**Arc welding cell with a six-axis arm and a two-station positioner**

**Who needs it**
- Integrators who fit out welding schools and small job shops. They add guarding, a controller and their own fixtures.
- Trainees will crash the torch, and the cell will be moved between rooms.

**Goals**
- An operator loads and unloads at one place while the arm welds.
- Arm and positioner keep their places relative to each other after a move.
- A torch collision stops the arm, and work resumes without spare parts.

**Targets**
- Arm: 1.45 m reach to the wrist centre, 6 kg at the tool flange.
- Work: up to 1.5 m long, 0.8 m across its turning axis and 100 kg besides its fixture, with its centre of mass within 150 mm of that axis. The torch reaches the full length.
- Work axis 0.9 to 1.2 m above the floor, for loading by hand.
- Stations change places in under 5 s, fully loaded.
- The wire returns to a taught seam within 0.5 mm.
- Welding current 300 A, kept out of all bearings.

**Fit and surroundings**
- Tool flange to ISO 9409-1-40-4-M6.
- 400 V three-phase supply. The controller has its own cabinet.
- Arm protected to IP54 against spatter, dust and splashes.
- With arm and positioner taken off, the floor structure fits within 2.8 × 1.1 m, so that it passes workshop doors. It may be anchored to the floor.
- Whole cell under 1,700 kg.

**Volume and maker**
- 300 cells a year.
- The maker machines castings, fabricates steel and cuts gears. It has no gear grinder.

---

**What the loads come to**

The arm's worst case is axis 2 with everything stretched out level. I estimate 20 kg for the lower arm, 38 for the elbow, 15 for equipment on the elbow, 7 for the arm tube, 5 for the wrist and 6 for the payload. At 0.35, 0.7, 0.55, 1.1, 1.3 and 1.5 m they make 65 kg m, or about 640 N m.

On a work axis, 100 kg at 150 mm makes 147 N m. The fixture weighs about 63 kg, so one loaded station beside an empty one pulls 163 kg × 9.81 × 0.52 m = 830 N m off centre, or about 1,000 N m when the station is turned so that work and fixture hang outward.

**Two stations, one loading place**

Two fixed work axes on either side of the arm would need no changer, but the operator would walk round the cell for every part. Swinging the stations over a level axis keeps one loading place, but the drive must then lift that 1,000 N m, above its 980 N m rating. I turn them about an upright axis, where gravity does not load the drive.

The work axes lie 520 mm either side of it. Two works of 400 mm radius then leave 240 mm between them. In each station, faceplate and tail spindle stand 1,714 mm apart, 1,078 mm above the floor. The headstocks sit at opposite corners: at one end, their reducers and motors alone (36 kg each, about 1.05 m out) would tilt the table by 740 N m.

The changer stands 1,762 mm from axis 1, so that the station motors swing past the axis 2 motor. The near work axis is then 1,242 mm from axis 1, and the end of a 1.5 m work 1,451 mm. The bent torch helps here: with its wire upright, the wrist can stand 332 mm nearer to the arm than the wire tip.

**A floor frame that moves in one piece**

Arm and changer share one frame, so a move in one piece does not part them. Where a doorway needs them off, guide sleeves bring the arm back to its place, and two 10 mm dowels the beam, whose screws have clearance. The dowels' holes are reamed through the beam's foot plate into the turntable, after welding, so that both fit without a diamond dowel's play. A 30 mm plate of the same outline would weigh about 525 kg against 87 kg for two rails of 127 × 127 × 4.76 hollow section, and would take the cell well past 1,700 kg. The frame measures 2,455 × 912 mm over its feet. It is sawn, laser cut and welded. The seats that set the axes are 25.4 mm plate, which leaves 1.9 mm to face off after welding.

**Arm joints without play**

The shoulder's cover is aluminium, and its gear centres can open by 0.10 mm. Fixed gears would then have 2 × tan 20° × 0.10 = 0.07 mm of play, or 0.9 mm at the wire tip, 1.63 m from axis 2. That alone can break the 0.5 mm target.

A hollow cycloidal reducer has little play, but the 980 N m size has a 50 mm bore. Twelve motor leads must pass axis 1 round a 35 mm sheathed tube; with 7.5 mm leads that fills 50 mm exactly, with no room to twist. I use two spur stages round hollow axles of 82 and 72 mm bore.

In the last stage each flank leans 0.7°, and a spring pushes the pinion endwise until both flanks bear. Its 3 mm of travel takes up 2 × 3 × tan 0.7° = 0.07 mm. The first stage keeps 0.04 mm at its nominal centres, which shrinks to under 0.1 mm at the tip. The main spring gives about 118 N; the teeth push back with 704 / 0.132 × tan 0.7° = 65 N at rated torque.

Final wheels, intermediate shafts and motor pinions are 16MnCr5, hobbed and case hardened; the intermediate wheels are 42CrMo4. The tapered flanks go to a gear shop for grinding.

**Torque on each axis**

| Axis | Ratio | Rated, N m | Needed |
|---|---|---|---|
| 1, 2 | 112:1 | 704 | 640 on axis 2 |
| 3 | 91:1 | 221 | about 100 |
| 4 | 60:1 | 35 | 6 kg up to 0.58 m out, wrist bent |
| 5 | 45:1 | 19 | 6 kg up to 0.32 m out |
| 6 | 45:1 | 10 | 6 kg up to 0.17 m off its axis |
| Station change | 170:1 | 980 | acceleration |
| Work axes | 110:1 | 490 | about 165 |

Axes 1 to 4 run in opposed angular contact bearings, preloaded by a shim. Motors 5 and 6 sit in the elbow and drive hypoid gears in the wrist through belts and coaxial shafts, which keeps their weight off the arm's end.

**Where the castings are iron and where aluminium**

At 300 a year, sand casting pays where die-casting tools would not. Base, turning frame, gear pan and the small wrist housing are ductile iron, which grows with the bearings. Lower arm and elbow are A356: in iron the lower arm alone would gain about 15 kg and axis 2 would need some 690 N m, nearly all of its rating. In return, the main bearings' outer rings that sit in aluminium are shrunk in by 0.06 % of their diameter, so that they stay tight through 60 K of warming.

Each gear room opens onto a flat joint with a round and a diamond dowel. The castings are drawn with draft, commonly 1.5°, and the gear rooms' seats are bored in one set-up with the joint face or located from it.

**Travel ends and crashes**

A fixed stop would cost axis 1 part of its ±180°. A dog under the gear pan swings between two pins instead, and lets the base's stop pin meet it 2° past either end. Axes 2 and 3 have buffered pins.

The torch sits on a bought collision sensor that gives way at 15 N m, about 40 N sideways at the wire tip, and opens the stop chain. It springs back into its detent.

**Wire, current and leads**

A feeder on the floor would push wire through several metres of moving conduit. On the elbow it costs 6.5 kg, and the torch cable is only 1.2 m long. That cable keeps its slack in a bow beside the upper arm, and the hose package stands in a bow behind it.

Welding current leaves the work through the faceplate, a 30 mm copper shaft and a 500 A collector. Laminate at the faceplate hub and under the tailstock closes the way through the bearings. Station cables rise through the change reducer's bore.

The arm's leads climb through the hollow axles. A board in the base reads the six resolvers, and a battery keeps their turn counts.

**Building and servicing it**

1. Weld and face the frame, then bolt on the pedestal.
2. Mount changer, beam, headstocks and tailstocks; shim the headstocks level.
3. Build the axis 1 and 2 gearbox on the bench, screw it to the base and set the base on the pedestal.
4. Add the lower arm, then the elbow with its wrist, built and shimmed apart.
5. Thread the leads and close the covers.
6. Add the welding equipment and calibrate.

The board's tray draws out with its leads connected. Oil plugs and the preload screws of axes 1 to 3 are reached from outside; axis 4's screw lies under the elbow hood.

**Check against the brief**

- One loading place: met. The glare shield between the stations comes with the integrator's guarding; two M10 screws on each cross arm are there for it.
- Places kept after a move: to be tested. After a doorway, 1.5 mm of play in the beam's screws, 168 mm from its middle, would put the end of a 1.5 m work, 913 mm from there (520 across and 750 along), 1.5 / 168 × 913 = 8 mm off. The dowels (m6 in H7 holes) stand 150 mm from the middle with at most 0.01 mm of play, which leaves 0.01 / 150 × 913 = 0.06 mm. The arm's sleeves, 0.02 mm loose and 200 mm either side of their middle, add 0.02 / 200 × 1,580 = 0.16 mm there, so refitting takes about 0.22 of the 0.5 mm. Before release, a taught seam must be run on the first cell with arm and beam refitted, against the 0.5 mm. The common frame keeps arm and changer together, but an uneven floor can twist it when it is anchored again, so the seam must also be run after a move in one piece.
- Torch collision: to be tested, at limited speed. The sensor gives way by 8°, about 52 mm at the wire tip; at axis 1's full 150°/s a tip 1.45 m out covers that in 14 ms, too soon for the arm to stop. The speed from which it does stop must be worked out and set in the controller before release.
- Reach 1.45 m: met (150 + 700 + 600 mm).
- Payload 6 kg: not shown yet. Static torque suffices with its centre within 0.2 m of the wrist centre and 0.17 m of axis 6, but axis 2 has only about 9 % in hand on estimated masses. The first arm's parts must be weighed; if they need more than 704 N m, axis 2 needs a stronger motor or a higher ratio.
- Work size: met, with 1,676 mm between the fixture's ends. Torch reach over the full length is met by geometry; collisions at the ends are to be tested.
- Work of 100 kg: torque met. The reducer maker must confirm 1,000 N m of tilting on the change bearing.
- Working height: met, 1,078 mm.
- Station change: met by calculation. Even with 900 kg all 1.1 m out, 180° takes about 4.3 s at 55°/s.
- Seam within 0.5 mm: to be tested. No encoder sits on the output side, so gear errors go unseen. Each 0.01 mm of play in axis 5's hypoid gears moves the wire tip by about 0.12 mm, and each arc minute lost in the change reducer moves the end of a 1.5 m work by 0.27 mm. Limits for both must be fixed and added to the refitting error first.
- 300 A: met, with a 350 A torch and 70 mm² cable. The return path is insulated from the table; the insulation, the torch's included, is to be tested.
- Flange and 400 V: met, with four M6 on a 40 mm circle round a 25 mm bore, and motors and power source rated for 400 V. IP54: to be tested.
- Floor structure: met, 2,455 × 912 mm.
- Mass: met at an estimated 1,500 kg (arm 250, positioner 650, floor frame and pedestal 420, welding set 110, post and screen 70).

Known weak spots: at peak torque the tooth thrust doubles to 130 N, above the main spring, and only friction then holds the pinion. The springs of axes 3 and 4 (about 43 and 14 N) fall short likewise, against about 60 and 21 N. This stays open: each spring must be made to exceed its peak thrust over its whole travel, or the motors' peak be lowered. A full-speed run into axis 1's stop costs a buffer. The lower arm has heavy bosses on 8 mm walls, so the first castings must be sectioned for voids.

design.py (build123d, millimetres) builds the pieces and their assembly, and ends with product, the parts list, where each made piece names the folder of its shop programs. Its other words: bodies: what moves as one, the first standing still; joins: how the copies of a body hold; joints: a tree, each at 0 in the pose drawn; stops: copies that meet at the end of a range; couples: gears, screws, belts and cables; followers: pushed along until they touch; springs: their two ends; cables: drawn only; order: each copy with the way it comes from, and how far; show: about six seconds of the product at work; stands: false if it is held, hung or bolted down; mounted: what a wall, door or bench holds; beside: lies by the product; yearly: how many are made in a year; spec: the ratings, loads, sizes and flows of such a product; drives: what moves each axis; tools: tool points with their payload. Part 1 of 5:

FILE: design.py
"""Arc welding cell: a six-axis arm (1.45 m, 6 kg) on a pedestal, and a positioner with two stations."""
import math
from collections import defaultdict
from contextlib import contextmanager
from dataclasses import dataclass, replace
from functools import cache

from build123d import *


# Each link has x forward, y to the left and z up. Features are laid out on three planes, by a point and a level:
# TOP (x, y; level z), SIDE (x, z; level is the distance to the right) and FRONT (y, z; level x).
# An outline is a list of discs (u, v, radius), counter-clockwise, with a taut line round them.
TOP, SIDE, FRONT = Plane.XY, Plane.XZ, Plane.YZ
CENTRE = (0, 0)


def polar(radius, angle, about=CENTRE):
    return about[0] + radius * math.cos(math.radians(angle)), about[1] + radius * math.sin(math.radians(angle))


def circle_of(count, diameter, start=0, about=CENTRE):
    return [polar(diameter / 2, start + k * 360 / count, about) for k in range(count)]


def corners(u0, u1, v0, v1):
    return [(u1, v1), (u0, v1), (u0, v0), (u1, v0)]


def oblong(u0, u1, v0, v1, r):
    return [(*p, r) for p in corners(u0 + r, u1 - r, v0 + r, v1 - r)]


# ---- Axes
SHOULDER = (150, 486.5)
LOWER_ARM, UPPER_ARM, FLANGE_OUT = 700, 600, 65
FOOT_X, FOOT = -18, 756  # axis 1 and the arm's mounting face in the cell
POSE = {1: 12, 2: 18, 3: -2, 4: 0, 5: 48, 6: 0}
RANGE = {1: (-180, 180), 2: (-90, 150), 3: (-245, 65), 4: (-200, 200), 5: (-115, 115), 6: (-400, 400)}
SPEED = {1: 150, 2: 160, 3: 170, 4: 320, 5: 400, 6: 460}

# ---- Fits and shop sizes
DRAFT, LEAD, BEND_K = 1.5, 0.5, 0.43
BEARING_FIT, HUB_FIT, PRESS, PLAY, SOFT_FIT = 0.01, 0.02, 0.04, 0.04, 0.5  # on the shaft's diameter
JOURNAL_FIT, NEEDLE_FIT = 0.005, 0.025  # a journal is h5, under needles that lie at F6
WARM_FIT = 0.0006  # of its diameter: an outer ring that is shrunk into aluminium stays tight through 60 K of warming
SHIM = 0.5  # shims are picked at assembly, to preload a pair of bearings or to set a mesh
SEAL_LEAD = 20  # the angle of the cone over which a lip seal is pushed
PITCH = {3: 0.5, 4: 0.7, 5: 0.8, 6: 1, 8: 1.25, 10: 1.5, 12: 1.75, 16: 2}
CLEARANCE = {3: 3.4, 4: 4.5, 5: 5.5, 6: 6.6, 8: 9, 10: 11, 12: 13.5, 16: 17.5}
HEAD = {3: 5.5, 4: 7, 5: 8.5, 6: 10, 8: 13, 10: 16, 12: 18, 16: 24}
COUNTERBORE = {3: 6.5, 4: 8, 5: 10, 6: 11, 8: 15, 10: 18, 12: 20, 16: 33}
SOCKET = {3: 2.5, 4: 3, 5: 4, 6: 5, 8: 6, 10: 8, 12: 10, 16: 14}
SHIFT, BACKLASH = 0.45, 0.02  # profile shift of the pinions (the wheels have its negative); each fast gear's share of the play, in modules
TAPER, STUB = 0.7, 0.1  # last stages: the lean of each flank, and what the pinion's tips are cut back, in modules
TAKE_UP, BACK_OFF = 3, 1.25  # the pinion's travel into the mesh and out of it
DOWEL, BIG_DOWEL = (6, 16), (10, 28)
DIAMOND = {DOWEL: (6.02, 5.96, 1), BIG_DOWEL: (10.03, 9.92, 1.5)}  # shank, head and land of a diamond dowel, which clocks a piece and leaves its holes' distance free
OVERRUN, STOP_PIN, BUFFER_R, BUFFER = 2, (20, 45), 16, 11  # axes 1 to 3 meet a pin in a polyurethane sleeve so many degrees past each end of their range


@dataclass(frozen=True)
class Train:
    """Two spur stages. Levels count from the final wheel's seat; a stage is (module, pinion teeth, wheel teeth)."""
    final: tuple
    first: tuple
    width: float  # of the final wheel
    seat: float  # its bore
    pinion: tuple  # levels of the pinion on the intermediate shaft
    first_width: float
    hub_end: float
    lay_seat: float
    needle: tuple  # bore, outside and width of the intermediate shaft's bearings
    shank: float  # of the motor pinion
    ball: float  # the preload spring bears on it
    wire: float  # of that spring

    def distance(self, stage):
        return stage[0] * (stage[1] + stage[2]) / 2

    @property
    def ratio(self):
        return self.final[2] / self.final[1] * self.first[2] / self.first[1]

    @property
    def mesh(self):
        return self.pinion[1] + self.first_width / 2

    @property
    def ends(self):
        return self.pinion[0] - self.needle[2] - TAKE_UP, self.hub_end + self.needle[2] + TAKE_UP


@dataclass(frozen=True)
class Motor:
    """A braked servomotor with resolver. Its shaft is bored for the pinion's shank, and held in a collet while that is pressed in."""
    label: str
    side: float
    length: float
    flange: tuple  # side, thickness
    pilot: tuple  # diameter, length
    circle: float
    screw: int
    shaft: tuple  # diameter, length, bore
    reach: float  # flange to the middle of the pinion
    rated: float  # N m
    peak: float  # as the controller limits it
    grams: int


@dataclass(frozen=True)
class Bolts:
    """A pattern of cap screws: heads bear at level seat, threads begin at level joint."""
    plane: Plane
    points: list
    d: int
    length: int
    seat: float
    joint: float

    @property
    def way(self):
        return math.copysign(1, self.joint - self.seat)


# Tooth counts, modules and motor ratings
# The last stage's teeth taper, and a spring pushes the pinion into them until both flanks bear: no play is left, and wear is taken up.
# A gear shop grinds the flanks after hardening. The travel follows centres from 0.04 closer to 0.10 wider: boring and grinding leave 0.035 either way,
# and 60 K in aluminium add 0.06. Over all of it the springs outweigh the teeth's end thrust at rated torque (65, 30 and 7 N).
# Both gears are case hardened (1500 MPa for life, 2400 briefly); axes 1 and 2 put 1240 MPa on them at rated torque and 1750 at the peak.
NK10, NK12, NK17 = (10, 17, 12), (12, 19, 12), (17, 25, 16)
MAIN = Train((2, 13, 132), (1, 14, 154), 28, 120, (-3, 35), 13, 61, 22, NK17, 12, 10, 1.5)
ELBOW = Train((1.5, 13, 118), (0.8, 14, 140), 20, 80, (-2, 24), 10, 40, 16, NK12, 8, 6, 0.9)
ROLL = Train((1, 14, 120), (0.8, 14, 98), 16, 44, (-2, 20), 10, 32, 12, NK10, 8, 6, 0.7)
HYPOID_RATIO, SHANK_LENGTH = 45, 18
SPUR_EFFICIENCY, CYCLOID_EFFICIENCY, HYPOID_EFFICIENCY = 0.9, 0.85, 0.65
MAIN_MOTOR = Motor("2.2 kW 400 V 5 A", 108, 215, (116, 12), (95, 40), 130, 8, (22, 64, MAIN.shank), 76.5, 7, 14, 8200)
ELBOW_MOTOR = Motor("850 W 400 V 2 A", 78, 148, (80, 8), (70, 20), 90, 6, (16, 41, ELBOW.shank), 52, 2.7, 5.4, 3400)
WRIST_MOTOR = Motor("200 W 400 V 0.8 A", 58, 112, (60, 7), (50, 3), 70, 4, (14, 17, ROLL.shank), 28, 0.64, 1.9, 1400)
FLANGE_MOTOR = replace(WRIST_MOTOR, label="120 W 400 V 0.45 A", length=98, rated=0.35, peak=0.85, grams=1100)  # axis 6: its peak is what the mitre gears bear

# Bearings and lip seals as (bore, outside, width)
# The angular contact pairs (25 degrees) of axes 1 to 4 stand back to back: their load centres lie 105, 202, 108 and 105 apart.
BEARING_140, SEAL_160 = (140, 190, 24), (160, 190, 12)
BEARING_110, SEAL_125 = (110, 150, 20), (125, 150, 12)
BEARING_95, SEAL_110 = (95, 130, 18), (110, 130, 12)
BEARING_70, SEAL_82, SEAL_78 = (70, 100, 16), (82, 100, 7), (78, 100, 10)
BEARING_60, SEAL_70 = (60, 85, 13), (70, 85, 8)
BEARING_40, SEAL_45 = (40, 62, 12), (45, 55, 4)
B689, B6001, B6802, B6803, B6902 = (9, 17, 5), (12, 28, 8), (15, 24, 5), (17, 26, 5), (15, 28, 7)
B2205, B3200, B3203 = (25, 52, 18), (10, 30, 14), (17, 40, 17.5)

# ---- Base
BASE_FRONT, BASE_REAR, BASE_HALF = 248, -400, 242
BASE_PLAN = [(BASE_FRONT - BASE_HALF, 0, BASE_HALF), (-380, 220, 15), (-380, -220, 15)]
BASE_SKIRT, BASE_NECK, NECK_R, BASE_BOX, BOX_HALF = 92, 118, 118, 145, 125
BASE_ROOM = [(0, 0, 80), (-368, 84, 16), (-368, -84, 16)]
BASE_WALL, BASE_RECESS, BASE_ROOF, AXLE_1_FOOT = 8, 10, 84, 105
WINDOW = oblong(-82, 82, 40, 118, 14)
# Axis 1's stop pin is hardened, and stands in a lug that ends just under its buffer. The peak torque (10 kN, 17 above the lug) bends it by 110 MPa;
# it stays elastic to ten times that, and a crash at full speed costs the buffer
PIN_AT, PIN, PIN_TOP, PIN_BUFFER_D = (176, 0), (25, 80), 162, 45
PIN_LUG, PIN_LUG_TOP = [(PIN_AT[0] - 1, -10, 20), (PIN_AT[0] - 1, 10, 20), (146, 20, 16), (146, -20, 16)], PIN_TOP - 2 * BUFFER - 2
SLEEVE_FOOT = 113
FOOT_BOLTS = Bolts(TOP, [(220, 0), (-150, 200), (-150, -200)], 16, 50, 28, 0)
GUIDE_SLEEVE, GUIDE_DEPTH, GUIDE_AT = (17, 22, 16), 6, FOOT_BOLTS.points[1:]  # two sleeves locate the foot on the pedestal
AXLE_1_BOLTS = Bolts(TOP, circle_of(10, 112, 18), 10, 40, BASE_ROOF + 1, AXLE_1_FOOT)
SHEET = 3.04
BOTTOM_BOLTS = Bolts(TOP, [(87, 0), *[(x, side * y) for x, y in ((0, 87), (-180, 97), (-360, 106.5)) for side in (1, -1)]], 5, 12, BASE_RECESS - SHEET, BASE_RECESS)
PANEL_BOLTS = Bolts(FRONT, corners(-95, 95, 26, 128), 5, 12, BASE_REAR - SHEET, BASE_REAR)
SOCKETS, SOCKET_D = [(-45, 80), (45, 80)], 48  # power, signal
BUTTONS, BUTTON = [(y, z) for y in (-9, 9) for z in (109, 91, 73)], (8, 0.75, 20)  # brake release, one for each axis; thread, pitch, depth
BOARD, BOARD_AT, STANDOFF, TRAY_TOP = (140, 100, 1.6), (-265, 0), 12, 45
TRAY_BOLTS = Bolts(FRONT, [(12, 58), (-12, 58)], 3, 8, BASE_REAR - SHEET, BASE_REAR)
BOARD_HOLES, BOARD_HOLE_D = [*corners(-64, 64, -44, 44), (0, 44), (0, -44)], 3.2
RESOLVER_PLUGS, LINK_PLUG, BATTERY_PLUG = {axis: (20 * axis - 70, 35) for axis in POSE}, (-62, -28), (-62, -12)  # on the board
BATTERY, BATTERY_X, COMB_X, COMB_Z = (32, 62, 18), -362, -95, 56
BATTERY_BOLTS = Bolts(TOP, [(BATTERY_X, 38), (BATTERY_X, -38)], 3, 6, TRAY_TOP + 2.5, TRAY_TOP)
BASE_EARTH = Bolts(TOP, [(-125, -60)], 6, 12, BASE_ROOF, BASE_ROOF + 1)
COMB_BOLTS = Bolts(TOP, [(COMB_X, 35), (COMB_X, -35)], 4, 10, BASE_RECESS - SHEET, BASE_RECESS)
POWER_D, SMALL_POWER_D, RESOLVER_D, WELD_D = 7.5, 6, 4, 14  # cables: 4 x 1.5 and 4 x 0.75 mm2 with a brake pair, screened; three screened pairs; 70 mm2
LANES = {1: (5, 165), 3: (14, 135), 4: (22, 105), 5: (30, 75), 6: (38, 45), 2: (47, 15)}  # each axis's place in the comb and round the guide tube
# Power and earth leads lie in an S with over 260 of slack, the earth's the longest: the tray comes right out (210) with all of them connected
LOOP_X, LOOP_Z, EARTH_LANE = (-270, -225), (20, 127), (-79.5, 0)
LOOP_LANES = {1: (-60, -4), 2: (-60, 4), 3: (-67.5, -4), 6: (-67.5, 4), 4: (-74, -4), 5: (-74, 4)}
GUIDE_TUBE, TUBE_SHEATH, LEAD_WAVE = (31.75, 1.5, 280), (35, 274), 60  # the leads lie in a wave of so many degrees round the tube, 14 % longer than straight
SOCKET_BOLTS = Bolts(FRONT, [(u, v + side * 30) for u, v in SOCKETS for side in (1, -1)], 3, 8, BASE_REAR - SHEET - 4, BASE_REAR - SHEET)

# ---- Turning frame
WHEEL_1, WHEEL_2 = 202, 35  # levels of the final wheels' seats
LAY_1 = polar(MAIN.distance(MAIN.final), 158)
MOTOR_1 = polar(MAIN.distance(MAIN.first), 220, LAY_1)
LAY_2 = polar(MAIN.distance(MAIN.final), -74, SHOULDER)
MOTOR_2 = polar(MAIN.distance(MAIN.first), -64, LAY_2)
PAN_NECK, PAN_BOTTOM, PAN_SPLIT, TIER, DECK = 121, 165, 215, 245, 300
MOTOR_1_FACE = WHEEL_1 + MAIN.mesh + MAIN_MOTOR.reach
MOTOR_2_FACE = WHEEL_2 + MAIN.mesh - MAIN_MOTOR.reach
CASE_R, CASE_RIM = 162, 22
CASE_REAR = [(-205, 105, 58), (-222, -3, 58), (-222, -62, 50)]
CASE_PLAN = [(0, -3, CASE_R + 2), *CASE_REAR]
DECK_PLAN = [(0, -3, 94), (-125, 60, 98), *[(u, v, r - 4) for u, v, r in CASE_REAR]]
FRAME_PARTING, DRUM_LEFT, DRUM_SPLIT, DRUM_FACE, DRUM_RIGHT, DRUM_R = 3, -20, 50, 100, 129, 158
DRUM_SIDE = [(*SHOULDER, DRUM_R + 1), (*LAY_2, 100), (MOTOR_2[0] + 14, MOTOR_2[1] + 4, 68)]
GEAR_2_ROOM = [(*SHOULDER, 138), (*LAY_2, 82), (*MOTOR_2, 43)]
TOWER_LEFT, COVER_LEFT, TOWER_FLOOR = -125, -143, 316
TOWER_HEAD = [(140, 345, -40), (*SHOULDER, 88), (-45, 378, 30)]
TOWER_SIDE = [*TOWER_HEAD, (-59, 248, 16), (84, 248, 16)]
COVER_SIDE = [*TOWER_HEAD, (-55, 319, 20), (80, 319, 20)]
LUG = (-18, 565)
LOW_BEARING_1, TOP_BEARING_1 = 186, 256  # levels of axle 1's shoulders
PAN_LIP, LEFT_BEARING_2, RIGHT_BEARING_2 = 158, -32, 95  # levels of the housings' shoulders
GEAR_2_FLOOR, GEAR_2_ROOF, TOWER_SEAL, TOWER_BOSS = -9, 90, -64, -70
AXLE_1_BORE, AXLE_2_BORE, AXLE_1_TOP, AXLE_FLANGE = 82, 72, 292, (173, 14)
WHEEL_BOLTS = Bolts(TOP, circle_of(8, 158), 8, 30, 18, 0)
PAN_BOLTS = Bolts(TOP, [*[polar(152, a, (0, -3)) for a in (-100, -60, -20, 20, 60, 95)], (-120, 151), (-238, 138), (-263, 35), (-240, -96), (-130, -126)], 8, 35, 196, PAN_SPLIT)
# The gear cover's screw heads lie beyond the oil room's roof, since its wall is too narrow for their counterbores
DRUM_BOLTS = Bolts(SIDE, [*[polar(148.5, a, SHOULDER) for a in (0, 45, 90, 130, 175, 198)], polar(89.5, 225, LAY_2), (248, 219), (297, 275), (298, 380)], 8, 55, 92, DRUM_SPLIT)
SIDE_BOLTS = Bolts(SIDE, [polar(77, 20, SHOULDER), polar(77, 110, SHOULDER), polar(77, -70, SHOULDER), (-59, 391), (-61, 313), (86, 313)], 5, 20, TOWER_LEFT - 10, TOWER_LEFT)
PAN_DOWELS = [polar(152, 40, (0, -3)), (-190, -110)]
DRUM_DOWELS = [polar(148.5, 68, SHOULDER), (297.5, 325)]
OIL_1, OIL_2, DRAIN_2, OIL_3, PLUG = (-120, 108), (250, 436), (227, 243), [(62, -55), (-168, 45)], (12, 12)
CLIP_AT, CLIP_OUT, CLIP_SLOPE, BUNDLE_R = (66, 430), 50, 40, 11  # the clamp of the upper arm's cables
LEAD_OUT_1, LEAD_OUT_2, LEAD_OUT_D, LEAD_APART = (85, 352), (92, 342), 22, 3.5  # the motors' cables leave the frame here
COLLAR_2_BOLTS = Bolts(TOP, circle_of(8, 83.5), 5, 16, TOWER_SEAL + 5, LEFT_BEARING_2 - BEARING_95[2] - 3)
# Axis 1's stop: the base's pin swings a dog under the pan against one of two pins, which leaves the axis its full turn
DOG_AT, DOG, DOG_EYE = (-250, 0), (98, 11, 15.88), 16  # length, half width, thickness
DOG_SCREW, DOG_SINK, DOG_FACE = (13, 12), 4.5, PAN_BOTTOM - 1.5  # the screw's shoulder seats on the milled pad that the dog swings under, and leaves it 0.6 of play
DOG_LEVEL = DOG_FACE - DOG_SCREW[1] - DOG_SINK
DOG_TO_PIN = Vector(polar(PIN_AT[0], RANGE[1][1] - OVERRUN)) - Vector(DOG_AT)
DOG_SWING = math.degrees(math.atan2(DOG_TO_PIN.Y, DOG_TO_PIN.X) + math.asin((DOG[1] + PIN_BUFFER_D / 2) / DOG_TO_PIN.length))
DOG_PINS = [polar(DOG[1] + (STOP_PIN[0] + HUB_FIT) / 2, side * (DOG_SWING + 90), polar(60, side * DOG_SWING, DOG_AT)) for side in (1, -1)]  # nearly behind the blow
DOG_PAD = [(*DOG_AT, DOG_EYE + 2), (*DOG_PINS[1], 15), *[(*polar(DOG[0] - 12, k * DOG_SWING / 2, DOG_AT), DOG[1] + 14) for k in range(-2, 3)], (*DOG_PINS[0], 15)]

# ---- Lower arm
ARM_IN, ARM_OUT = 132, 224
ARM_MID = (ARM_IN + ARM_OUT) / 2
ARM_ROWS = [(0, 74, 39), (140, 74, 39), (280, 70, 38), (420, 64, 37), (560, 58, 35), (LOWER_ARM, 54, 34)]  # height, half depth, half width
ARM_HUBS, ARM_WALL, ARM_FLOOR, ARM_MOUTH, SPIGOT = (82, 72), 8, 154, 114, 4
HATCH, HATCH_D, HATCH_FACE = (0, 360), 54, 142
DAMPER, DAMPER_AT, DAMPER_FACE = (40, 46, 26), (-152, 575), 62
ARM_CLIP_FACE, BUNDLE_LEVEL = 208, 184  # the harness is clamped opposite the hatch
# Axis 2's stop pin stands in the lower arm and meets two lugs of the gear cover
STOP_2_R, STOP_2_ANGLE, LUG_R = 143, 111, 18
STOP_2, LUG_GAP_2 = polar(STOP_2_R, STOP_2_ANGLE), 2 * math.degrees(math.asin((BUFFER_R + LUG_R) / 2 / STOP_2_R))
LUGS_2 = [polar(STOP_2_R, STOP_2_ANGLE - angle - way * (OVERRUN + LUG_GAP_2), SHOULDER) for angle, way in zip(RANGE[2], (-1, 1))]
# Axis 3's stands in an ear of the elbow's gear cover, and meets the damper at one end and a lug of the lower arm at the other
AT_DAMPER = Vector(DAMPER_FACE + DAMPER[2] + BUFFER_R, DAMPER_AT[1] - LOWER_ARM)
STOP_3_ANGLE = math.degrees(math.atan2(AT_DAMPER.Y, AT_DAMPER.X)) + RANGE[3][1] + OVERRUN
STOP_3, LUG_GAP_3 = polar(AT_DAMPER.length, STOP_3_ANGLE), 2 * math.degrees(math.asin((BUFFER_R + LUG_R) / 2 / AT_DAMPER.length))
LUG_3 = polar(AT_DAMPER.length, STOP_3_ANGLE - RANGE[3][0] + OVERRUN + LUG_GAP_3, (0, LOWER_ARM))
# Steel rings spread the screws' preload (38 and 24 kN each) to under 85 MPa on the casting; friction then holds 2590 and 780 N m
RING_SEAT, RING_SHEET, RING_D = ARM_FLOOR - 1, 4.76, (110, 76)
ARM_BOLTS = Bolts(SIDE, circle_of(10, 91), 10, 40, RING_SEAT + RING_SHEET, ARM_IN + SPIGOT)
ELBOW_BOLTS = Bolts(SIDE, circle_of(8, 54, about=(0, LOWER_ARM)), 8, 35, RING_SEAT + RING_SHEET, ARM_IN + SPIGOT)
ARM_DOWELS, ELBOW_DOWELS = circle_of(2, 91, 90), circle_of(2, 54, 22.5)  # about their axles
CAP_BOLTS = Bolts(TOP, circle_of(4, 127, 45), 5, 12, 3, 0)

# ---- Elbow
WHEEL_3, WHEEL_4 = 64, 148
LAY_3 = polar(ELBOW.distance(ELBOW.final), 168)
MOTOR_3 = polar(ELBOW.distance(ELBOW.first), 156, LAY_3)
LAY_4 = polar(ROLL.distance(ROLL.final), -54)
MOTOR_4 = polar(ROLL.distance(ROLL.first), 15, LAY_4)
MOTOR_3_FACE = WHEEL_3 + ELBOW.mesh - ELBOW_MOTOR.reach
ELBOW_LEFT, ELBOW_SEAM, ELBOW_SPLIT, ELBOW_RIGHT, ELBOW_HALF, ELBOW_EDGE = -125, 25, 85, 129, 116, 38
BULKHEAD, BULKHEAD_FRONT, NOSE_SPLIT, NOSE_FRONT, NOSE_R = 95, 113, 135, 200, 66
NOSE_RIBS, RIB_HALF = [(79, 190), (91, 183), (103, 174)], 36  # place across, level of the crest
ELBOW_SIDE = [(240, ELBOW_HALF - 60, 60), (-168, ELBOW_HALF - 60, 60), (-134, -22, ELBOW_HALF - 22), (240, 60 - ELBOW_HALF, 60)]
NOTCH, NOTCH_FLOOR, SHELL = oblong(-330, -42, -220, -36, 14), -58, 5
GEAR_3_ROOM = [(0, 0, 93), (*MOTOR_3, 40), (*LAY_3, 66)]
LEFT_BEARING_3, RIGHT_BEARING_3, AXLE_3_BORE, AXLE_3_FLANGE = 48, 105, 38, (118, 10)
GEAR_3_FLOOR, GEAR_3_BOSS, GEAR_3_ROOF = 52, 100, 102
COLLAR_3_BOLTS = Bolts(TOP, circle_of(8, 50), 4, 10, ELBOW_SEAM + 5, LEFT_BEARING_3 - BEARING_60[2] - 2)
FRONT_BEARING_4, WHEEL_4_HUB, GEAR_4_FLOOR = 172, 168, BULKHEAD_FRONT + 2
# Axis 4's outer rings are backed from between: by a lip of the nose, and by a ring on the bulkhead.
# A warm housing grows against the preload and makes up for most of what its bores let go
BACKING_RING = (56, 84)
BACKING_BOLTS = Bolts(FRONT, circle_of(4, 74, 81), 4, 12, BULKHEAD_FRONT + SHEET, BULKHEAD_FRONT)
GEAR_4_ROOM = [(0, 0, 65), (*LAY_4, 44), (*MOTOR_4, 20), (68, 40, 16)]
WHEEL_3_BOLTS = Bolts(TOP, circle_of(8, 102), 6, 20, 12, 0)
WHEEL_4_BOLTS = Bolts(TOP, circle_of(6, 61), 6, 40, 9, WHEEL_4 - WHEEL_4_HUB)
GEAR_3_BOLTS = Bolts(SIDE, [*[polar(102, a) for a in (-115, -75, -30, 30, 85)], (-80, 98), polar(49.5, 150, MOTOR_3), polar(75.5, -128, LAY_3)], 6, 25, 98, ELBOW_SPLIT)
NOSE_BOLTS = Bolts(FRONT, [(-58, 78), (-58, -78), (25, 92), (98, 52), (92, -80), (-8, -94)], 8, 25, 144, NOSE_SPLIT)
HOOD_BOLTS = Bolts(SIDE, [(81, 97), (81, -97), (-100, 97), (-100, -97), (-210, -8)], 6, 30, 7, ELBOW_SEAM)
GEAR_3_DOWELS, NOSE_DOWELS = [polar(102, 58), polar(49.5, 205, MOTOR_3)], [(-25, 94), (110, 5)]
BELT_PITCH, PULLEY_TEETH, BELT_TEETH, PULLEY_D, PULLEY_WIDTH = 5, 18, 45, 27.5, 11  # HTD 5M
BELT_SPAN = (BELT_TEETH - PULLEY_TEETH) * BELT_PITCH / 2
BELT_ANGLE, BELT_LEVEL = {5: -78, 6: 78}, {5: 68, 6: 51}
MOTOR_AT = {axis: polar(BELT_SPAN, angle) for axis, angle in BELT_ANGLE.items()}
ANGLE_AT, ANGLE = 30, (38.1, 76.2, 6.35, 200)  # the wrist motors' bracket: foot, upright, wall, length
BELT_TAKE_UP = 1.25  # each wrist motor can be shifted so far either way to tension its belt
ANGLE_BOLTS = Bolts(SIDE, [(56, 34), (56, -34)], 6, 16, ELBOW_SEAM - ANGLE[2], ELBOW_SEAM)

# ---- Arm tube and wrist (wrist sizes count from the wrist centre)
TUBE_REAR, WRIST_FACE, COLLAR_D, COLLAR, WRIST_BOLT_R = 214, -116, 114, 9, 47.5
TUBE_FRONT = UPPER_ARM + WRIST_FACE
TUBE_ROWS = [(TUBE_REAR, 53), (280, 50), (370, 45), (TUBE_FRONT - 24, 40)]  # level, radius
TUBE_BOLTS = Bolts(TOP, circle_of(6, 90), 6, 20, TUBE_REAR - 5.5, TUBE_REAR)
WRIST_BOLTS = Bolts(FRONT, [polar(WRIST_BOLT_R, a) for a in (40, 140, 250, 290)], 6, 20, WRIST_FACE - COLLAR, WRIST_FACE)
O_RING, GROOVE = (80, 1.5), (1.984, 1.15)
SPINDLE_REAR, TUBE_PILOT = 93, 66
COLLAR_4_BOLTS = Bolts(TOP, circle_of(6, 32, 30), 3, 8, SPINDLE_REAR - 3.5, SPINDLE_REAR)
CENTRE_GEAR = {5: TUBE_FRONT + 12, 6: TUBE_FRONT + 25}  # their front faces
HUB_LIP = B689[2] + 1  # the inner shaft runs in a ball bearing in each hub of the outer one; a lip locates the rear one, and the front one has no shoulder
SHAFT_FLOAT = 1  # room behind the outer shaft's front bearing: the warm tube grows more than the shaft, and its light fit lets the ring slide
OUTER_SHAFT, INNER_SHAFT = (15, 10.875, BELT_LEVEL[5] + HUB_LIP, CENTRE_GEAR[5] - HUB_LIP), (9, BELT_LEVEL[6], CENTRE_GEAR[6])
OUTER_STOCK, INNER_STOCK = 15.875, 9.525  # left as drawn between the journals
WRIST_DOWELS = [polar(WRIST_BOLT_R, a) for a in (15, 165)]  # outside the O-ring; they hold the two meshes that cross this joint to their centres
CHEEK_R, CHEEK, SLOT, WRIST_BORE, DRUM_D = 53, 48, 11, 90, 80
WRIST_ROWS = [(WRIST_FACE + 12, 55, 55, 53), (-82, 53, 51, 42), (-60, 48, 47, 28), (-38, 46, 46, 20), (-10, 45, 47, 16)]  # level, half width, half height, corner
SPUR = (1, 31)
SIDE_SHAFT = {5: polar(SPUR[0] * SPUR[1], -29), 6: polar(SPUR[0] * SPUR[1], 209)}
SPUR_FLOOR, TILT_HUB, TILT_ROOM, TILT_FLOOR, CROWN = -90, 65, 49, (19, 28), 33
O_RING_PATH = [(*p, 22.25) for p in (CENTRE, SIDE_SHAFT[6], SIDE_SHAFT[5])]  # round the gears, inside the screws
PINION_SEAT, RETAINER = -79, (29, 4.76)  # one disc holds both hypoid pinions' bearings against their thrust
RETAINER_BOLT = Bolts(FRONT, [(0, SIDE_SHAFT[5][1])], 6, 16, PINION_SEAT - RETAINER[1], PINION_SEAT)
PINION_NOSE = -46  # a needle bearing close behind each hypoid pinion's teeth takes 2.1 kN at the peak, and leaves the 3200 the thrust and 1 kN
MITRE, MITRE_PLAY = (2, 16, 7), 0.01  # module, teeth, face; a shim behind each gear of the lapped pair sets this backlash, under 0.05 at the wire's tip
TRUNNION = CROWN + 4  # a double-row bearing in each cover begins here; the hypoid wheels sit on spigots as wide as the tilt housing's room
CROWN_BOLTS = Bolts(TOP, circle_of(8, 57, 22.5), 4, 10, CROWN + 5.5, CROWN)
TILT_BOLTS = replace(CROWN_BOLTS, length=16, joint=TILT_FLOOR[1])
CHEEK_BOLTS = Bolts(TOP, circle_of(6, 98, 30), 4, 10, CHEEK + 3, CHEEK)
TOOL_BOLTS = Bolts(TOP, circle_of(4, 40, 45), 6, 12, FLANGE_OUT + 5, FLANGE_OUT)  # ISO 9409-1-40-4-M6
TOOL_PIN = (0, 20)

# ---- Welding equipment on the arm
ADAPTER, SENSOR, HOLDER_SHEET = (72, 12), (74, 62), 6.35
SENSOR_END = FLANGE_OUT + ADAPTER[1] + SENSOR[1]
SENSOR_CASE, SENSOR_PIVOT, SENSOR_BALL, SENSOR_TILT = 50, 38, 21, 8  # its tool flange gives way by this angle
SENSOR_BOLTS = Bolts(TOP, circle_of(4, 60), 5, 16, FLANGE_OUT + ADAPTER[1] + 6, FLANGE_OUT + ADAPTER[1])  # the sensor's case to the adapter
HOLDER_BOLTS, HOLDER_DOWELS = Bolts(TOP, circle_of(4, 34, 45), 5, 12, HOLDER_SHEET, 0), circle_of(2, 34)  # the holder to the sensor's sprung flange
HOLDER_BEND, HOLDER_RADIUS, HOLDER_REACH, TORCH_LEAN, TORCH_D = 62, 8, 130, 12, 36
TORCH_BOLTS = Bolts(TOP, [(0, 27), (0, -27)], 5, 16, HOLDER_SHEET, 0)
NECK = (18, 185, 150, 22, 30)  # the swan neck: diameter, straight, radius, angle, straight
NOZZLE, STICK_OUT = (22, 62), 15
FEEDER, FEEDER_AT, FEEDER_TILT, FEEDER_SEAM = (280, 200, 170), (-158, 70, 166), 32, 72
FEEDER_OUT, FEEDER_IN, FEEDER_PORTS = (-50, 110), (45, 45), [(35, 70), (35, 120), (0, 45)]  # torch; wire; current, gas with water and control, collision sensor
PACKAGE_D, CONDUIT_D, HOSE_SLEEVE, TORCH_WRAP = 36, 24, (64, 150), 38
# The torch's cable is 1.2 m long, and keeps the slack that the wrist draws out in a bow to the left; the bow's depth
TORCH_BOW = [((90, 100, 385), (4, 3, 0)), ((330, 275, 365), (8, 4, -3)), ((530, 295, 250), (7, -4, -4))]  # place and heading, from the elbow
WRAP_END, LEAD_DROP = ((-40, -70, -215), (2, 4, 3)), 25  # the same from the torch; the sensor's lead runs so far under the cable
HOSE_OUTLETS = {PACKAGE_D: (200, 255), CONDUIT_D: (148, 270)}  # in the junction's rear face
HOSE_CLAMPS, HOSE_CLAMP_Z, HOSE_CLAMP_OUT, HOSE_STUD = (-45, 110), -80, 30, (8, 5)  # they hold the package along the feeder's bracket
FEEDER_BOLTS = Bolts(TOP, corners(-75, 85, -70, 20), 8, 16, -4.76, 0)
BRACKET_SHEET = 4.76
FEEDER_ARM_BOLTS = Bolts(SIDE, [(55, 42), (20, 60), (-75, 58)], 8, 16, ELBOW_LEFT - 2 - BRACKET_SHEET, ELBOW_LEFT - 2)
BRACKET_SIDE = -FEEDER_ARM_BOLTS.seat - FEEDER_AT[1]
SPOOL, SPOOL_AT, SPOOL_SHEET = (340, 120), (-450, 320, 250), 9.53
SPOOL_ARM_BOLTS = Bolts(TOP, [(-222, 120), (-238, 86)], 10, 25, DECK + 2 + SPOOL_SHEET, DECK + 2)
SPOOL_BOLTS = Bolts(SIDE, [(SPOOL_AT[0] + side * 35, SPOOL_AT[2] - 15) for side in (1, -1)], 10, 25, SPOOL_SHEET - SPOOL_AT[1], -SPOOL_AT[1])
JUNCTION, JUNCTION_AT = (170, 110, 130), (-418, 178)
OUTLET_X = JUNCTION_AT[0] - JUNCTION[0] / 2 - 14
JUNCTION_BOLTS = Bolts(TOP, [(-352, 165), (-390, 210)], 8, 20, SPOOL_ARM_BOLTS.seat, SPOOL_ARM_BOLTS.joint)
JUNCTION_LEADS, HOSE_LEVEL = [(WELD_D, 30), (10, 0), (12, -30)], JUNCTION_BOLTS.joint - 70  # diameter and place of each lead from the floor
FLOOR_LOOPS, FLOOR_LOOP_R = [(630, 100), (880, 400)], 85  # behind the pedestal, the current and water leads keep the slack that axis 1 draws out at its ends
RELIEF_X, RELIEF_FACE = JUNCTION_AT[0] - 20, JUNCTION[1] / 2 - JUNCTION_AT[1]
RELIEF_BOLTS = Bolts(SIDE, [(RELIEF_X + side * 44, HOSE_LEVEL) for side in (1, -1)], 6, 25, RELIEF_FACE + 16, RELIEF_FACE)

# ---- Floor frame and pedestal
FOOT_PLATE, RAIL, RAIL_Y, RAIL_X = (110, 215, 9.53), (127, 127, 4.76), 298.5, (-1935, 500)
RAIL_TOP = FOOT_PLATE[2] + RAIL[1]
BETWEEN_RAILS = 2 * RAIL_Y - RAIL[0]
FEET_X, TIES_X, TIE = (-1895, -1385, -375, 340), (-1470, -420, 370), (127, 76.2, 4.76)
PAD_X, PAD_HALF, PAD_T, DECK_X = (-410, 500), 330, 19.05, (-1540, -412)
PAD_TOP = RAIL_TOP + PAD_T
PLATE, SPACER = 25.4, (50, 37)
SKIM = 1.9  # seats are faced by so much after welding
FACED = PLATE - SKIM
SOLE, SOLE_Z = (-290, 430, -260, 260), PAD_TOP + SPACER[1]
COLUMN, COLUMN_SHEET = (-232, 380, 195), 6.35
SOLE_BOLTS = Bolts(TOP, corners(-258, 398, -230, 230), 16, 80, SOLE_Z + PLATE, PAD_TOP)
E_BOX = (-205, 320, 85, 290, 645)  # x from, to, depth, z from, to
E_BOX_BOLTS = Bolts(SIDE, corners(E_BOX[0] + 40, E_BOX[1] - 40, E_BOX[3] - 14, E_BOX[4] + 14), 6, 10, COLUMN[2] + 3, COLUMN[2])
TOP_PLATE = (-275, 392, -240, 240)
SOLE_EARTH = Bolts(TOP, [(350, -228)], 6, 12, SOLE_Z + PLATE + 1, SOLE_Z + PLATE)
BOX_GLANDS, BOX_GLAND_Y = (340, 400), -COLUMN[2] - 45
DUCT_D = 50  # cable holes in the steelwork
STATION_LEADS = {POWER_D: polar(15, -145), RESOLVER_D: polar(15, -35), WELD_D: polar(15, -90)}  # their places in a duct

# ---- Positioner (x across the stations, y along the work axes)
TABLE_X, TABLE_TURN = -1780, -6  # 1762 from axis 1: the station motors swing clear of the circle of the axis 2 motor
WORK_X, WORK_Z, WORK_HALF = 520, 1078, 857
CHANGE_BOX, CHANGE_FOOT, CHANGE_TOP = (-182, 212), 24, 347
CHANGE_FACE, CHANGE_HALF = CHANGE_TOP + FACED, (CHANGE_BOX[1] - CHANGE_BOX[0]) / 2
CHANGE_HATCH = oblong(-160, 160, 146, 290, 20)  # toward the pedestal, over the box's foot
HATCH_BOLTS = Bolts(FRONT, corners(-172, 172, 156, 280), 6, 10, CHANGE_HALF + SHEET, CHANGE_HALF)
CHANGE_D, HEAD_D, REDUCER_LENGTH, REDUCER_OUT, INPUT_OFFSET = 270, 216, 140, 40, 122  # the cycloidal reducers
INPUT_GEAR, INPUT_LEVELS = 88, (-74, -62)  # on its motor, the input gear passes through the 95 pilot bore
TURNTABLE, SADDLE = (296, 50.8), 25.4
SADDLE_BOLTS = Bolts(TOP, corners(-127, 127, -110, 110), 16, 50, SADDLE, 0)
SADDLE_DOWELS = [(127, 80), (-127, -80)]  # both round: their holes are reamed through saddle and turntable together, after welding
BEAM, BEAM_DUCT = (203.2, 127, 6.35), 960
BEAM_Z = CHANGE_FACE + REDUCER_OUT + TURNTABLE[1] + SADDLE
SPINE = (101.6, 203.2, 3)
CROSS_TOP, CROSS_OUT, CROSS_HALF, CROSS_WIDTH, CROSS_DEPTH, CROSS_TIP, CROSS_KNEE = 825, 1090, 612, 102, 100, 42, 365
CROSS_SHEET, GUSSET, GUSSET_FOOT, GUSSET_HOLE = 4.76, 19.05, 108, (0, 712, 8.5)
RATING_PLATE, RATING_PLATE_AT = (70, 40, 0.8), (-278, 702)
SEAT_TOP = CROSS_TOP + PLATE
CENTRE_HEIGHT = WORK_Z - SEAT_TOP
FACEPLATE, FACE_HUB, FACE_HOLES = (365, 19.05), (128, 25), circle_of(8, 280, 22.5)
# The work is insulated from the table at the hub and under the tailstock, so that the welding current has the collector as its only way
INSULATOR, SCREW_BUSH, BUSH_COLLAR, WASHER, FACE_PILOT = 3, (13.5, 15.5, 18), 2, (13, 24, 2.5), 56
INSULATED = BUSH_COLLAR + WASHER[2]
HEAD_BOX, HEAD_WALL = (112, 124, 180), 10  # half width, top, length
HEAD_FACE = WORK_HALF + FACEPLATE[1] + FACE_HUB[1] + REDUCER_OUT
HEAD_FOOT_BOLTS = Bolts(SIDE, corners(-80, 80, -166, -18), 12, 40, CENTRE_HEIGHT + PLATE, CENTRE_HEIGHT)
HEAD_BACK_BOLTS = Bolts(TOP, corners(-100, 100, -190, 112), 6, 12, -HEAD_BOX[2] - SHEET, -HEAD_BOX[2])
HEAD_PAD, HEAD_COVER = HEAD_BOX[1] + 7, oblong(-94, 94, -138, -2, 6)
HEAD_COVER_BOLTS = Bolts(SIDE, corners(-85, 85, -127, -13), 6, 10, -HEAD_PAD - SHEET, -HEAD_PAD)
CURRENT_PLUG = (116, -HEAD_BOX[2] - 24)  # the return cable's socket, beside the collector
COLLECTOR_BOLTS = Bolts(TOP, [(65, 15), (-65, 15)], 6, 12, -HEAD_BOX[2], -HEAD_BOX[2] - SHEET)
CURRENT_D = 30
TAIL_BARREL, TAIL_FOOT, TAIL_CORE = (43, -55, 155), (92, -51, 85, 22), 45
TAIL_FLOAT = 4  # the spindle slides so far either way in its one self-aligning bearing
TAIL_REAR = TAIL_BARREL[2] - B2205[2] - TAIL_FLOAT
TAIL_BOLTS = Bolts(SIDE, corners(-72, 72, -28, 62), 12, 45, CENTRE_HEIGHT - TAIL_FOOT[3] + 3 - INSULATED, CENTRE_HEIGHT)
FIXTURE_BOLTS = Bolts(TOP, corners(-24, 24, -20, 20), 10, 35, 19.05, 0)
DRIVE_BOLTS, FIXTURE_DOWELS = Bolts(TOP, corners(-78, 78, -25, 25), 12, 35, FIXTURE_BOLTS.seat, 0), circle_of(2, 156)  # at the driven end
CLAMP_BOLTS = Bolts(TOP, corners(-16, 16, -20, 20), 6, 12, 4, 0)
SPARE_X, JACK_X = -190, -345  # a spare clamp and a support on the near cross arm
SHIELD_BOLTS = Bolts(TOP, [(42, 0), (-42, 0)], 10, 16, 0, -CROSS_SHEET)  # on each cross arm, for a glare shield
EYE = (72, 40)  # lifting eyes: outside, inside
TAIL_Y = CROSS_OUT - CROSS_WIDTH / 2
FIXTURE_HALF, FIXTURE_BAR, JIG, JIG_Y = 155, (50.8, 76.2, 3), (300, 330, 12.7), (-450, 90, 540)
STRIP, STRIP_AT, STRIP_HOLES = (90, 500, 9.53), [(-55, -40), (55, -40)], [(0, 140), (0, -60)]
CLAMP_AT, KNOB_AT = (124, 135), [(x + u, y + v) for x, y in STRIP_AT for u, v in STRIP_HOLES]
WORK_Y, WORK, WEB_X = JIG_Y[1], (150, 320, 85, 6.35), 28  # the practice piece, a tee of two plates

# ---- On the floor
POST_AT, POST, POST_FOOT = (-85, -825), (76.2, 3, 790), (205, 12.7)
POST_TIES, POST_LEAD = (760, 630, 550, 75), (-POST[0] / 2 - 3, 30)  # the lower ones hold the cleaner's lead to the post
SCREEN, SCREEN_AT = (2050, 1090), (-40, 1620)
PALLET, PALLET_AT = (800, 580, 130), (925, -925)
WELDER, WELDER_AT, WELDER_SOCKETS, MAINS_IN = (490, 390, 480), (960, -860), (70, 140, 210), (250, 350)
COOLER, COOLER_AT, MAINS_PLUG_AT = (300, 240, 360), (1735, 368), (1500, -862)


# ======== Modelling helpers
FEATURES = defaultdict(list)  # holes, turned profiles, teeth and blanks of the piece being built, for its machining programs


def outline(discs, level=0, plane=TOP, grow=0):
    """The taut line round the discs; one with a negative radius is a hollow."""
    discs, at = [(u, v, r + grow) for u, v, r in discs], plane.offset(level)
    if len(discs) == 1:
        return at * Pos(*discs[0][:2]) * Wire.make_circle(discs[0][2])
    pairs = list(zip(discs, discs[1:] + discs[:1]))
    normals = [math.degrees(math.atan2(b[1] - a[1], b[0] - a[0]) - math.acos((a[2] - b[2]) / math.dist(a[:2], b[:2]))) for a, b in pairs]
    edges = []
    for (a, b), start, end in zip(pairs, normals, normals[1:] + normals[:1]):
        turn = (end - start) % 360 - 360 * (b[2] < 0)
        edges += [Edge.make_line(polar(a[2], start, a), polar(b[2], start, b)), Edge.make_three_point_arc(*[polar(b[2], start + turn * k / 2, b) for k in range(3)])]
    return at * Wire(edges)


def prism(discs, a, b, plane=TOP, grow=0):
    return Solid.extrude(Face(outline(discs, a, plane, grow)), plane.z_dir * (b - a))


def block(discs, a, b, plane=TOP, edge=0, grow=0, draft=DRAFT):
    """An outline drawn from level a to b with draft, and rounded at b."""
    solid = Solid.make_loft([outline(discs, a, plane, grow), outline(discs, b, plane, grow - taper(b - a, draft))], ruled=True)
    return solid.fillet(edge, solid.faces().sort_by(Axis((0, 0, 0), plane.z_dir * (b - a)))[-1].edges()) if edge else solid


def taper(height, draft=DRAFT):
    return abs(height) * math.tan(math.radians(draft))


def rod(d, a, b, at=CENTRE, plane=TOP):
    return plane * Pos(*at, min(a, b)) * Solid.make_cylinder(d / 2, abs(b - a))


def brick(x0, x1, y0, y1, z0, z1):
    return Solid.make_box(x1 - x0, y1 - y0, z1 - z0, Plane((x0, y0, z0)))


def wedge(points, a, b, plane=TOP):
    return Solid.extrude(plane.offset(a) * Face(Wire.make_polygon(points)), plane.z_dir * (b - a))


def spun(points):
    """A solid of revolution about z from (diameter, z) points."""
    return Solid.revolve(Face(Wire.make_polygon([(d / 2, 0, z) for d, z in points])), 360, Axis.Z)


def blended(body, other, radius):
    """Two bodies joined, with a fillet where they meet."""
    both = body + other
    return both.solid().fillet(radius, new_edges(body, other, combined=both))


def cut(*solids):
    add(list(solids), mode=Mode.SUBTRACT)


def holes(d, mouth, bottom, points=(CENTRE,), plane=TOP, kind="drill", lead=0):
    """Holes from level mouth to bottom. kind: drill, tap, ream, sink (flat floor) or seat (a fitted bore)."""
    way, depth = math.copysign(1, bottom - mouth), abs(bottom - mouth)
    tool = spun([(0, 0), *([(d + 2 * lead, 0)] if lead else []), (d, lead), (d, depth), (0, depth)])
    places = [Plane(plane.from_local_coords((*p, mouth)), x_dir=plane.x_dir, z_dir=plane.z_dir * way) for p in points]
    FEATURES["holes"] += [dict(at=p.origin, along=p.z_dir, d=d, depth=depth, kind=kind, lead=lead) for p in places]
    cut(*[p * tool for p in places])


def clear(bolts, sink=0, to=None):
    """Clearance holes for a pattern of screws, counterbored by sink."""
    if sink:
        holes(COUNTERBORE[bolts.d], bolts.seat - bolts.way * sink, bolts.seat, bolts.points, bolts.plane, "sink")
    holes(CLEARANCE[bolts.d], bolts.seat, bolts.joint if to is None else to, bolts.points, bolts.plane)


def tap(bolts, to=None):
    """Tapped holes for a pattern of screws: two pitches past their tips, or through to that level."""
    end = bolts.seat + bolts.way * (bolts.length + 2 * PITCH[bolts.d]) if to is None else to
    holes(bolts.d, bolts.joint, end, bolts.points, bolts.plane, "tap")


def seat_for(bearing, aluminium=False):
    """The housing's bore for an outer ring; in iron and steel, near the middle of M7."""
    return bearing[1] - (round(WARM_FIT * bearing[1], 2) if aluminium else BEARING_FIT if bearing[1] < 60 else HUB_FIT)

def outer_seat(bearing, mouth, shoulder, room, at=CENTRE, plane=TOP, aluminium=False):
    """One bore, from outside, for a main bearing and its lip seal; a shoulder parts it from the gear room."""
    holes(seat_for(bearing, aluminium), mouth, shoulder, [at], plane, "seat", 2 * LEAD)
    holes(bearing[1] - round((bearing[1] - bearing[0]) / 4), room, shoulder, [at], plane, "sink")


def axle_seat(bearing, seal, mouth, shoulder, end, at=CENTRE, plane=TOP, shim=0):
    """Stepped bores, from the gear room outward, for a main bearing, its lip seal and the axle."""
    way = math.copysign(1, end - shoulder)
    first = shoulder + way * (bearing[2] + shim)
    second = first + way * seal[2]
    holes(seat_for(bearing), mouth, first, [at], plane, "seat", LEAD)
    holes(seal[1], first, second, [at], plane, "seat")
    if way * (end - second) > 0:
        holes(seal[0] + 6, second, end, [at], plane, "sink")


def needle_seat(train, mouth, shoulder, way, at, plane=TOP, outside=None):
    """The pocket for an intermediate shaft's bearing, with room for its travel; with outside, at its wheel end, with the preload screw's thread."""
    d, outer, width = train.needle
    travel, turning = (TAKE_UP, tip_diameter(*train.final[:2], SHIFT)) if outside is None else (BACK_OFF, 2 * train.lay_seat)
    face, floor = shoulder + way * (travel + 0.75), shoulder + way * (travel + width)
    relief = floor + way * (TAKE_UP + 0.75)
    if way * (face - mouth) > 0:
        holes(round(turning) + 4, mouth, face, [at], plane, "sink")
    holes(outer - HUB_FIT, face, floor, [at], plane, "seat", LEAD)
    holes(d + 1, floor, relief, [at], plane, "sink")
    if outside is not None:
        holes(train.ball, relief, outside, [at], plane, "tap")


def dowel_holes(points, level, way, plane=TOP, size=DOWEL):
    holes(size[0], level, level + way * (size[1] / 2 + 1), points, plane, "ream")


def turned(start, outside, inside=(), edge=LEAD):
    """A turned body about z. outside and inside are steps (diameter, to level) or cones (diameter, to level, diameter there) from level start; outer corners are chamfered."""
    def side(steps):
        levels = [start, *[s[1] for s in steps]]
        return list(dict.fromkeys(p for (d, b, *cone), a in zip(steps, levels) for p in ((d / 2, a), ((cone or [d])[0] / 2, b))))
    sharp, points = side(outside) + side(inside or [(0, outside[-1][1])])[::-1], []
    for a, b, c in zip(sharp[-1:] + sharp, sharp, sharp[1:] + sharp[:1]):
        back, on = Vector(a) - Vector(b), Vector(c) - Vector(b)
        size = min(edge, 0.4 * back.length, 0.4 * on.length)
        broken = b[0] > 0 and back.cross(on).Z < 0 and back.get_angle(on) < 100
        points += [tuple(Vector(b) + leg.normalized() * size)[:2] for leg in (back, on)] if broken else [b]
    profile([(2 * r, z) for r, z in points])


def lead_in(d, length):
    """The small end of a cone of that length, which leads a lip seal onto the diameter d."""
    return round(d - 2 * taper(length, SEAL_LEAD), 1)


def profile(points):
    """Revolves (diameter, z) points, counter-clockwise, about z."""
    FEATURES["profile"] = points
    revolve(Face(Wire.make_polygon([(d / 2, 0, z) for d, z in points])), Axis.Z)


def tip_diameter(module, count, shift):
    return module * (count + 2 + 2 * shift)


def flank(module, count, shift, backlash=BACKLASH):
    """(radius, half angle) of an involute tooth, from root to just past the tip."""
    pitch, pressure = module * count / 2, math.radians(20)
    base, root, tip = pitch * math.cos(pressure), pitch + module * (shift - 1.25), tip_diameter(module, count, shift) / 2 + 0.1 * module
    half = module * (math.pi / 2 + 2 * shift * math.tan(pressure) - backlash) / (2 * pitch) + math.tan(pressure) - pressure
    few = count <= 60
    low, high = (math.sqrt(max(r / base, 1) ** 2 - 1) for r in (root + few * 0.05 * module, tip))
    steps = 4 if few else 2
    rows = [(base * math.hypot(1, t), math.degrees(half - t + math.atan(t))) for t in (low + (high - low) * k / steps for k in range(steps + 1))]
    return [(root, rows[0][1])] * few + rows


def toothed(rows, count, level):
    """The outline of a gear with these flanks; a tooth points along x."""
    edges, step = [], 360 / count
    for k in range(count):
        up, down = ([polar(r, k * step + way * half) for r, half in rows] for way in (-1, 1))
        for run in (up, down):
            first = 1 - len(run) % 2
            edges += [Edge.make_line(*run[:2])] * first + [Edge.make_three_point_arc(*run[i:i + 3]) for i in range(first, len(run) - 2, 2)]
        edges += [Edge.make_line(up[-1], down[-1]), Edge.make_line(down[0], polar(rows[0][0], (k + 1) * step - rows[0][1]))]
    return Pos(0, 0, level) * Wire(edges)


def teeth(module, count, shift, a, b):
    """Cuts spur teeth about z between two levels."""
    FEATURES["teeth"].append({"module": module, "teeth": count, "shift": shift, "backlash": BACKLASH * module, "from": a, "to": b})
    rows = flank(module, count, shift)
    cut(Solid.extrude(Face(outline([(0, 0, rows[-1][0] + module)], a), [toothed(rows, count, a)]), (0, 0, b - a)))


def tapered_teeth(module, count, shift, thick, middle, thin):
    """Cuts teeth whose two flanks are helices of opposite hand. They narrow from level thick to level thin, and are standard at level middle."""
    thinned = [2 * taper(level - thick, TAPER) - 2 * taper(middle - thick, TAPER) for level in (thick, thin)]
    FEATURES["teeth"] += [{"module": module, "teeth": count, "shift": shift, "backlash": round(thinned[0], 3), "helix": hand * TAPER, "from": thick, "to": thin} for hand in (1, -1)]
    gear = Solid.make_loft([toothed(flank(module, count, shift, less / module), count, level) for less, level in zip(thinned, (thick, thin))], ruled=True)
    cut(rod(module * (count + 8), thick, thin) - gear)


def plate(shape, thickness, level=0, plane=TOP):
    """A flat piece cut from sheet or plate."""
    FEATURES["sheet"] = dict(thickness=thickness, plane=plane.offset(level), blank=shape, bends=[])
    extrude(plane.offset(level) * shape, thickness, dir=plane.z_dir)


def flat(discs, *openings, grow=0):
    return Face(outline(discs, grow=grow), [outline(o) for o in openings])


def rounds(d, points):
    return [[(*p, d / 2)] for p in points]


def allowance(angle, radius, thickness):
    return math.radians(abs(angle)) * (radius + BEND_K * thickness)


def bent(blank, thickness, radius, bends, plane=TOP):
    """Folds a blank along lines across x. bends: (where the bend starts, angle); the part before the first lies on plane."""
    FEATURES["sheet"] = dict(thickness=thickness, plane=plane, blank=blank, radius=radius, bends=bends)
    whole, place, start, far = Solid.extrude(blank, (0, 0, thickness)), plane.location, -5000, 5000
    for x, angle in bends:
        end, height = x + allowance(angle, radius, thickness), thickness + radius if angle > 0 else -radius
        add(place * (whole & brick(start, x, -far, far, -1, far)))
        zone = (whole & brick(x, end, -far, far, -1, far)).bounding_box()
        section = Face(Wire.make_polygon([(x, y, z) for y, z in corners(zone.min.Y, zone.max.Y, 0, thickness)]))
        add(place * Solid.revolve(section, abs(angle), Axis((x, 0, height), (0, -angle, 0))))
        place, start = place * Pos(x, 0, height) * Rot(0, -angle, 0) * Pos(-end, 0, -height), end
    add(place * (whole & brick(start, far, -far, far, -1, far)))


def box_tube(size, a, b, plane):
    """A sawn length of hollow section."""
    w, h, wall = size
    FEATURES["section"] = dict(size=size, ends=(a, b), plane=plane)
    shape = oblong(-w / 2, w / 2, -h / 2, h / 2, 2 * wall)
    add(prism(shape, a, b, plane))
    cut(prism(shape, a, b, plane, -wall))


# ======== The arm's skin: castings and covers are cut from these bodies
@cache
def base_skin(wall=0):
    """With wall: the hollow under it."""
    low = -bool(wall)
    with BuildPart() as skin:
        add(block(BASE_PLAN, low, BASE_SKIRT - wall, edge=11 - wall / 2, grow=-wall, draft=2))
        add(Pos(0, 0, -wall) * spun([(0, 80), (440 - 2 * wall, 80), (440 - 2 * wall, BASE_SKIRT - 1), (2 * NECK_R + 8, BASE_NECK - 10), (2 * NECK_R, BASE_NECK), (0, BASE_NECK)]))
        add(block(oblong(-390, -195, -232, 232, 16), 12, BASE_BOX - 5 - wall, edge=9 - 0.75 * wall, grow=-wall, draft=2))
        for side in (1, -1):  # the wings slope down to the rear feet
            cut(Pos(1.2 * wall, 0) * wedge([(-305, 150), (-430, 150), (-430, 24 - wall), (-383, 28 - wall)], side * (BOX_HALF - 8 - wall), side * 260, SIDE))
        if not wall:
            add(block(oblong(BASE_REAR - 6, -130, -BOX_HALF, BOX_HALF, 14), 0, BASE_BOX, edge=8))
            cut(brick(-420, BASE_REAR, -200, 200, -1, 200))
            add(block(PIN_LUG, BASE_SKIRT - 2, PIN_LUG_TOP, edge=3))
        else:
            cut(block([(*PIN_AT, 27), (BASE_ROOM[0][2], 0, 27)], BASE_BOX, PIN_TOP - PIN[1] - 12, edge=4))  # a web ties the lug to the cable room and the front foot
        for x, y in FOOT_BOLTS.points:  # bolt pockets, open to the side, each on a solid pad
            pocket = oblong(x - 32, x + 32, *sorted((y - math.copysign(26, y), 1.5 * y)), 14) if y else oblong(x - 24, x + 80, -30, 30, 20)
            cut(block(pocket, 125, -9 if wall else FOOT_BOLTS.seat + 1, edge=4, grow=wall))
    return skin.part


def roofed(discs, top, edge):
    """A storey of the axis 1 gear case; its roof falls away to both sides of the mould's parting."""
    solid, ridge = block(discs, PAN_SPLIT - 10, top, edge=edge, draft=0), (0, -FRAME_PARTING, top)
    left, right = (solid.rotate(Axis(ridge, (1, 0, 0)), -side).split(Plane(ridge, z_dir=(0, side, 0))) for side in (1, -1))
    return (left + right).split(TOP.offset(PAN_SPLIT))


@cache
def frame_skin():
    pad = MAIN_MOTOR.flange[0] / 2
    with BuildPart() as skin:
        add(roofed(CASE_PLAN, TIER, 3))
        add(roofed(DECK_PLAN, DECK, 14))
        add(block(DRUM_SIDE, FRAME_PARTING, DRUM_SPLIT, SIDE, grow=taper(DRUM_SPLIT - FRAME_PARTING)))
        add(block([(*SHOULDER, DRUM_R - 2)], FRAME_PARTING, DRUM_LEFT, SIDE, 14))
        add(block(TOWER_SIDE, FRAME_PARTING, TOWER_LEFT + 3, SIDE, 2, 1, 1))
        add(block(TOWER_SIDE, FRAME_PARTING, DRUM_SPLIT - 2, SIDE, 8, 1, 1))
        add(block([(122, 608, 24), (125, 560, 30)], FRAME_PARTING, -58, SIDE, 6))  # pad for extra equipment
        add(prism(COVER_SIDE, TOWER_LEFT + 3, TOWER_LEFT, SIDE, -4))
        pad_1 = oblong(MOTOR_1[0] - pad - 4, MOTOR_1[0] + pad, DECK - 25, MOTOR_1_FACE + 8, 5)
        for side in (1, -1):
            add(block(pad_1, FRAME_PARTING, side * (pad + 3), SIDE, 3) & brick(-400, 0, -100, 100, 0, MOTOR_1_FACE))
        add(prism(oblong(MOTOR_2[0] - pad, MOTOR_2[0] + pad, MOTOR_2[1] - pad, MOTOR_2[1] + pad, 14), FRAME_PARTING, MOTOR_2_FACE, SIDE))
        add(block(oblong(-256, -204, DECK - 20, DECK + 12, 6), FRAME_PARTING, -134, SIDE) & brick(-400, 0, 0, 200, 0, SPOOL_ARM_BOLTS.joint))
        add(block(oblong(MOTOR_2[0] - pad, MOTOR_2[0] + pad, MOTOR_2[1] - pad, MOTOR_2[1] + pad, 14), FRAME_PARTING, 28, SIDE, 6))
    return skin.part


@cache
def pan_skin():
    pan = blended(block(CASE_PLAN, PAN_SPLIT, PAN_BOTTOM, edge=12), block([(0, 0, NECK_R + 8)], PAN_BOTTOM + 5, PAN_NECK, edge=5, draft=8), 8)
    return pan + block(DOG_PAD, PAN_BOTTOM + 4, DOG_FACE, draft=5)


@cache
def drum_cover_skin():
    with BuildPart() as skin:
        add(block(DRUM_SIDE, DRUM_SPLIT, DRUM_FACE, SIDE, 16))
        add(block([(*SHOULDER, 128), (*LAY_2, 50)], 90, DRUM_RIGHT, SIDE, 12, draft=38))
        add(block([(*LUG, 30), (30, 540, 48)], DRUM_SPLIT, DRUM_SPLIT + 18, SIDE, 4))  # lifting lug
        add([block([(*p, LUG_R + taper(ARM_IN - 2 * BUFFER - DRUM_SPLIT))], DRUM_SPLIT, DRUM_RIGHT - 1, SIDE, 3) for p in LUGS_2])
    return skin.part


@cache
def side_cover_skin():
    return block(COVER_SIDE, TOWER_LEFT, COVER_LEFT, SIDE, 7, -4)


def arm_beam(wall=0):
    """The lower arm between its hubs; front and back are crowned about the parting."""
    def section(z, depth, width):
        depth, width, r = depth - wall, width - wall, 20 - wall
        half = [(depth - 2 - r, r - width, r), (depth - 1.2 * r, 0, 1.2 * r), (depth - 2 - r, width - r, r)]
        return outline([(way * u, way * v - ARM_MID, radius) for way in (1, -1) for u, v, radius in half], z)
    return Solid.make_loft([section(*row) for row in ARM_ROWS])


@cache
def lower_arm_skin():
    with BuildPart() as skin:
        add(arm_beam())
        for z, r in zip((0, LOWER_ARM), ARM_HUBS):
            end = 2 * (r - taper(ARM_MID - ARM_IN))
            add(SIDE * Pos(0, z) * spun([(0, ARM_IN), (end, ARM_IN), (2 * r, ARM_MID), (end, ARM_OUT), (0, ARM_OUT)]))
        boss = oblong(40, DAMPER_FACE + 8, DAMPER_AT[1] - 24, DAMPER_AT[1] + 24, 5)
        for end in (ARM_IN + 1, ARM_MID + 8):
            add(block(boss, ARM_MID, end, SIDE) & brick(0, DAMPER_FACE, -300, 0, 0, LOWER_ARM))
        add(block([(*LUG_3, LUG_R)], ELBOW_RIGHT + BUFFER + 6, ARM_IN, SIDE, grow=taper(6)))
        add(block([(*STOP_2, LUG_R + 1)], ARM_FLOOR, ARM_IN, SIDE))
    return skin.part
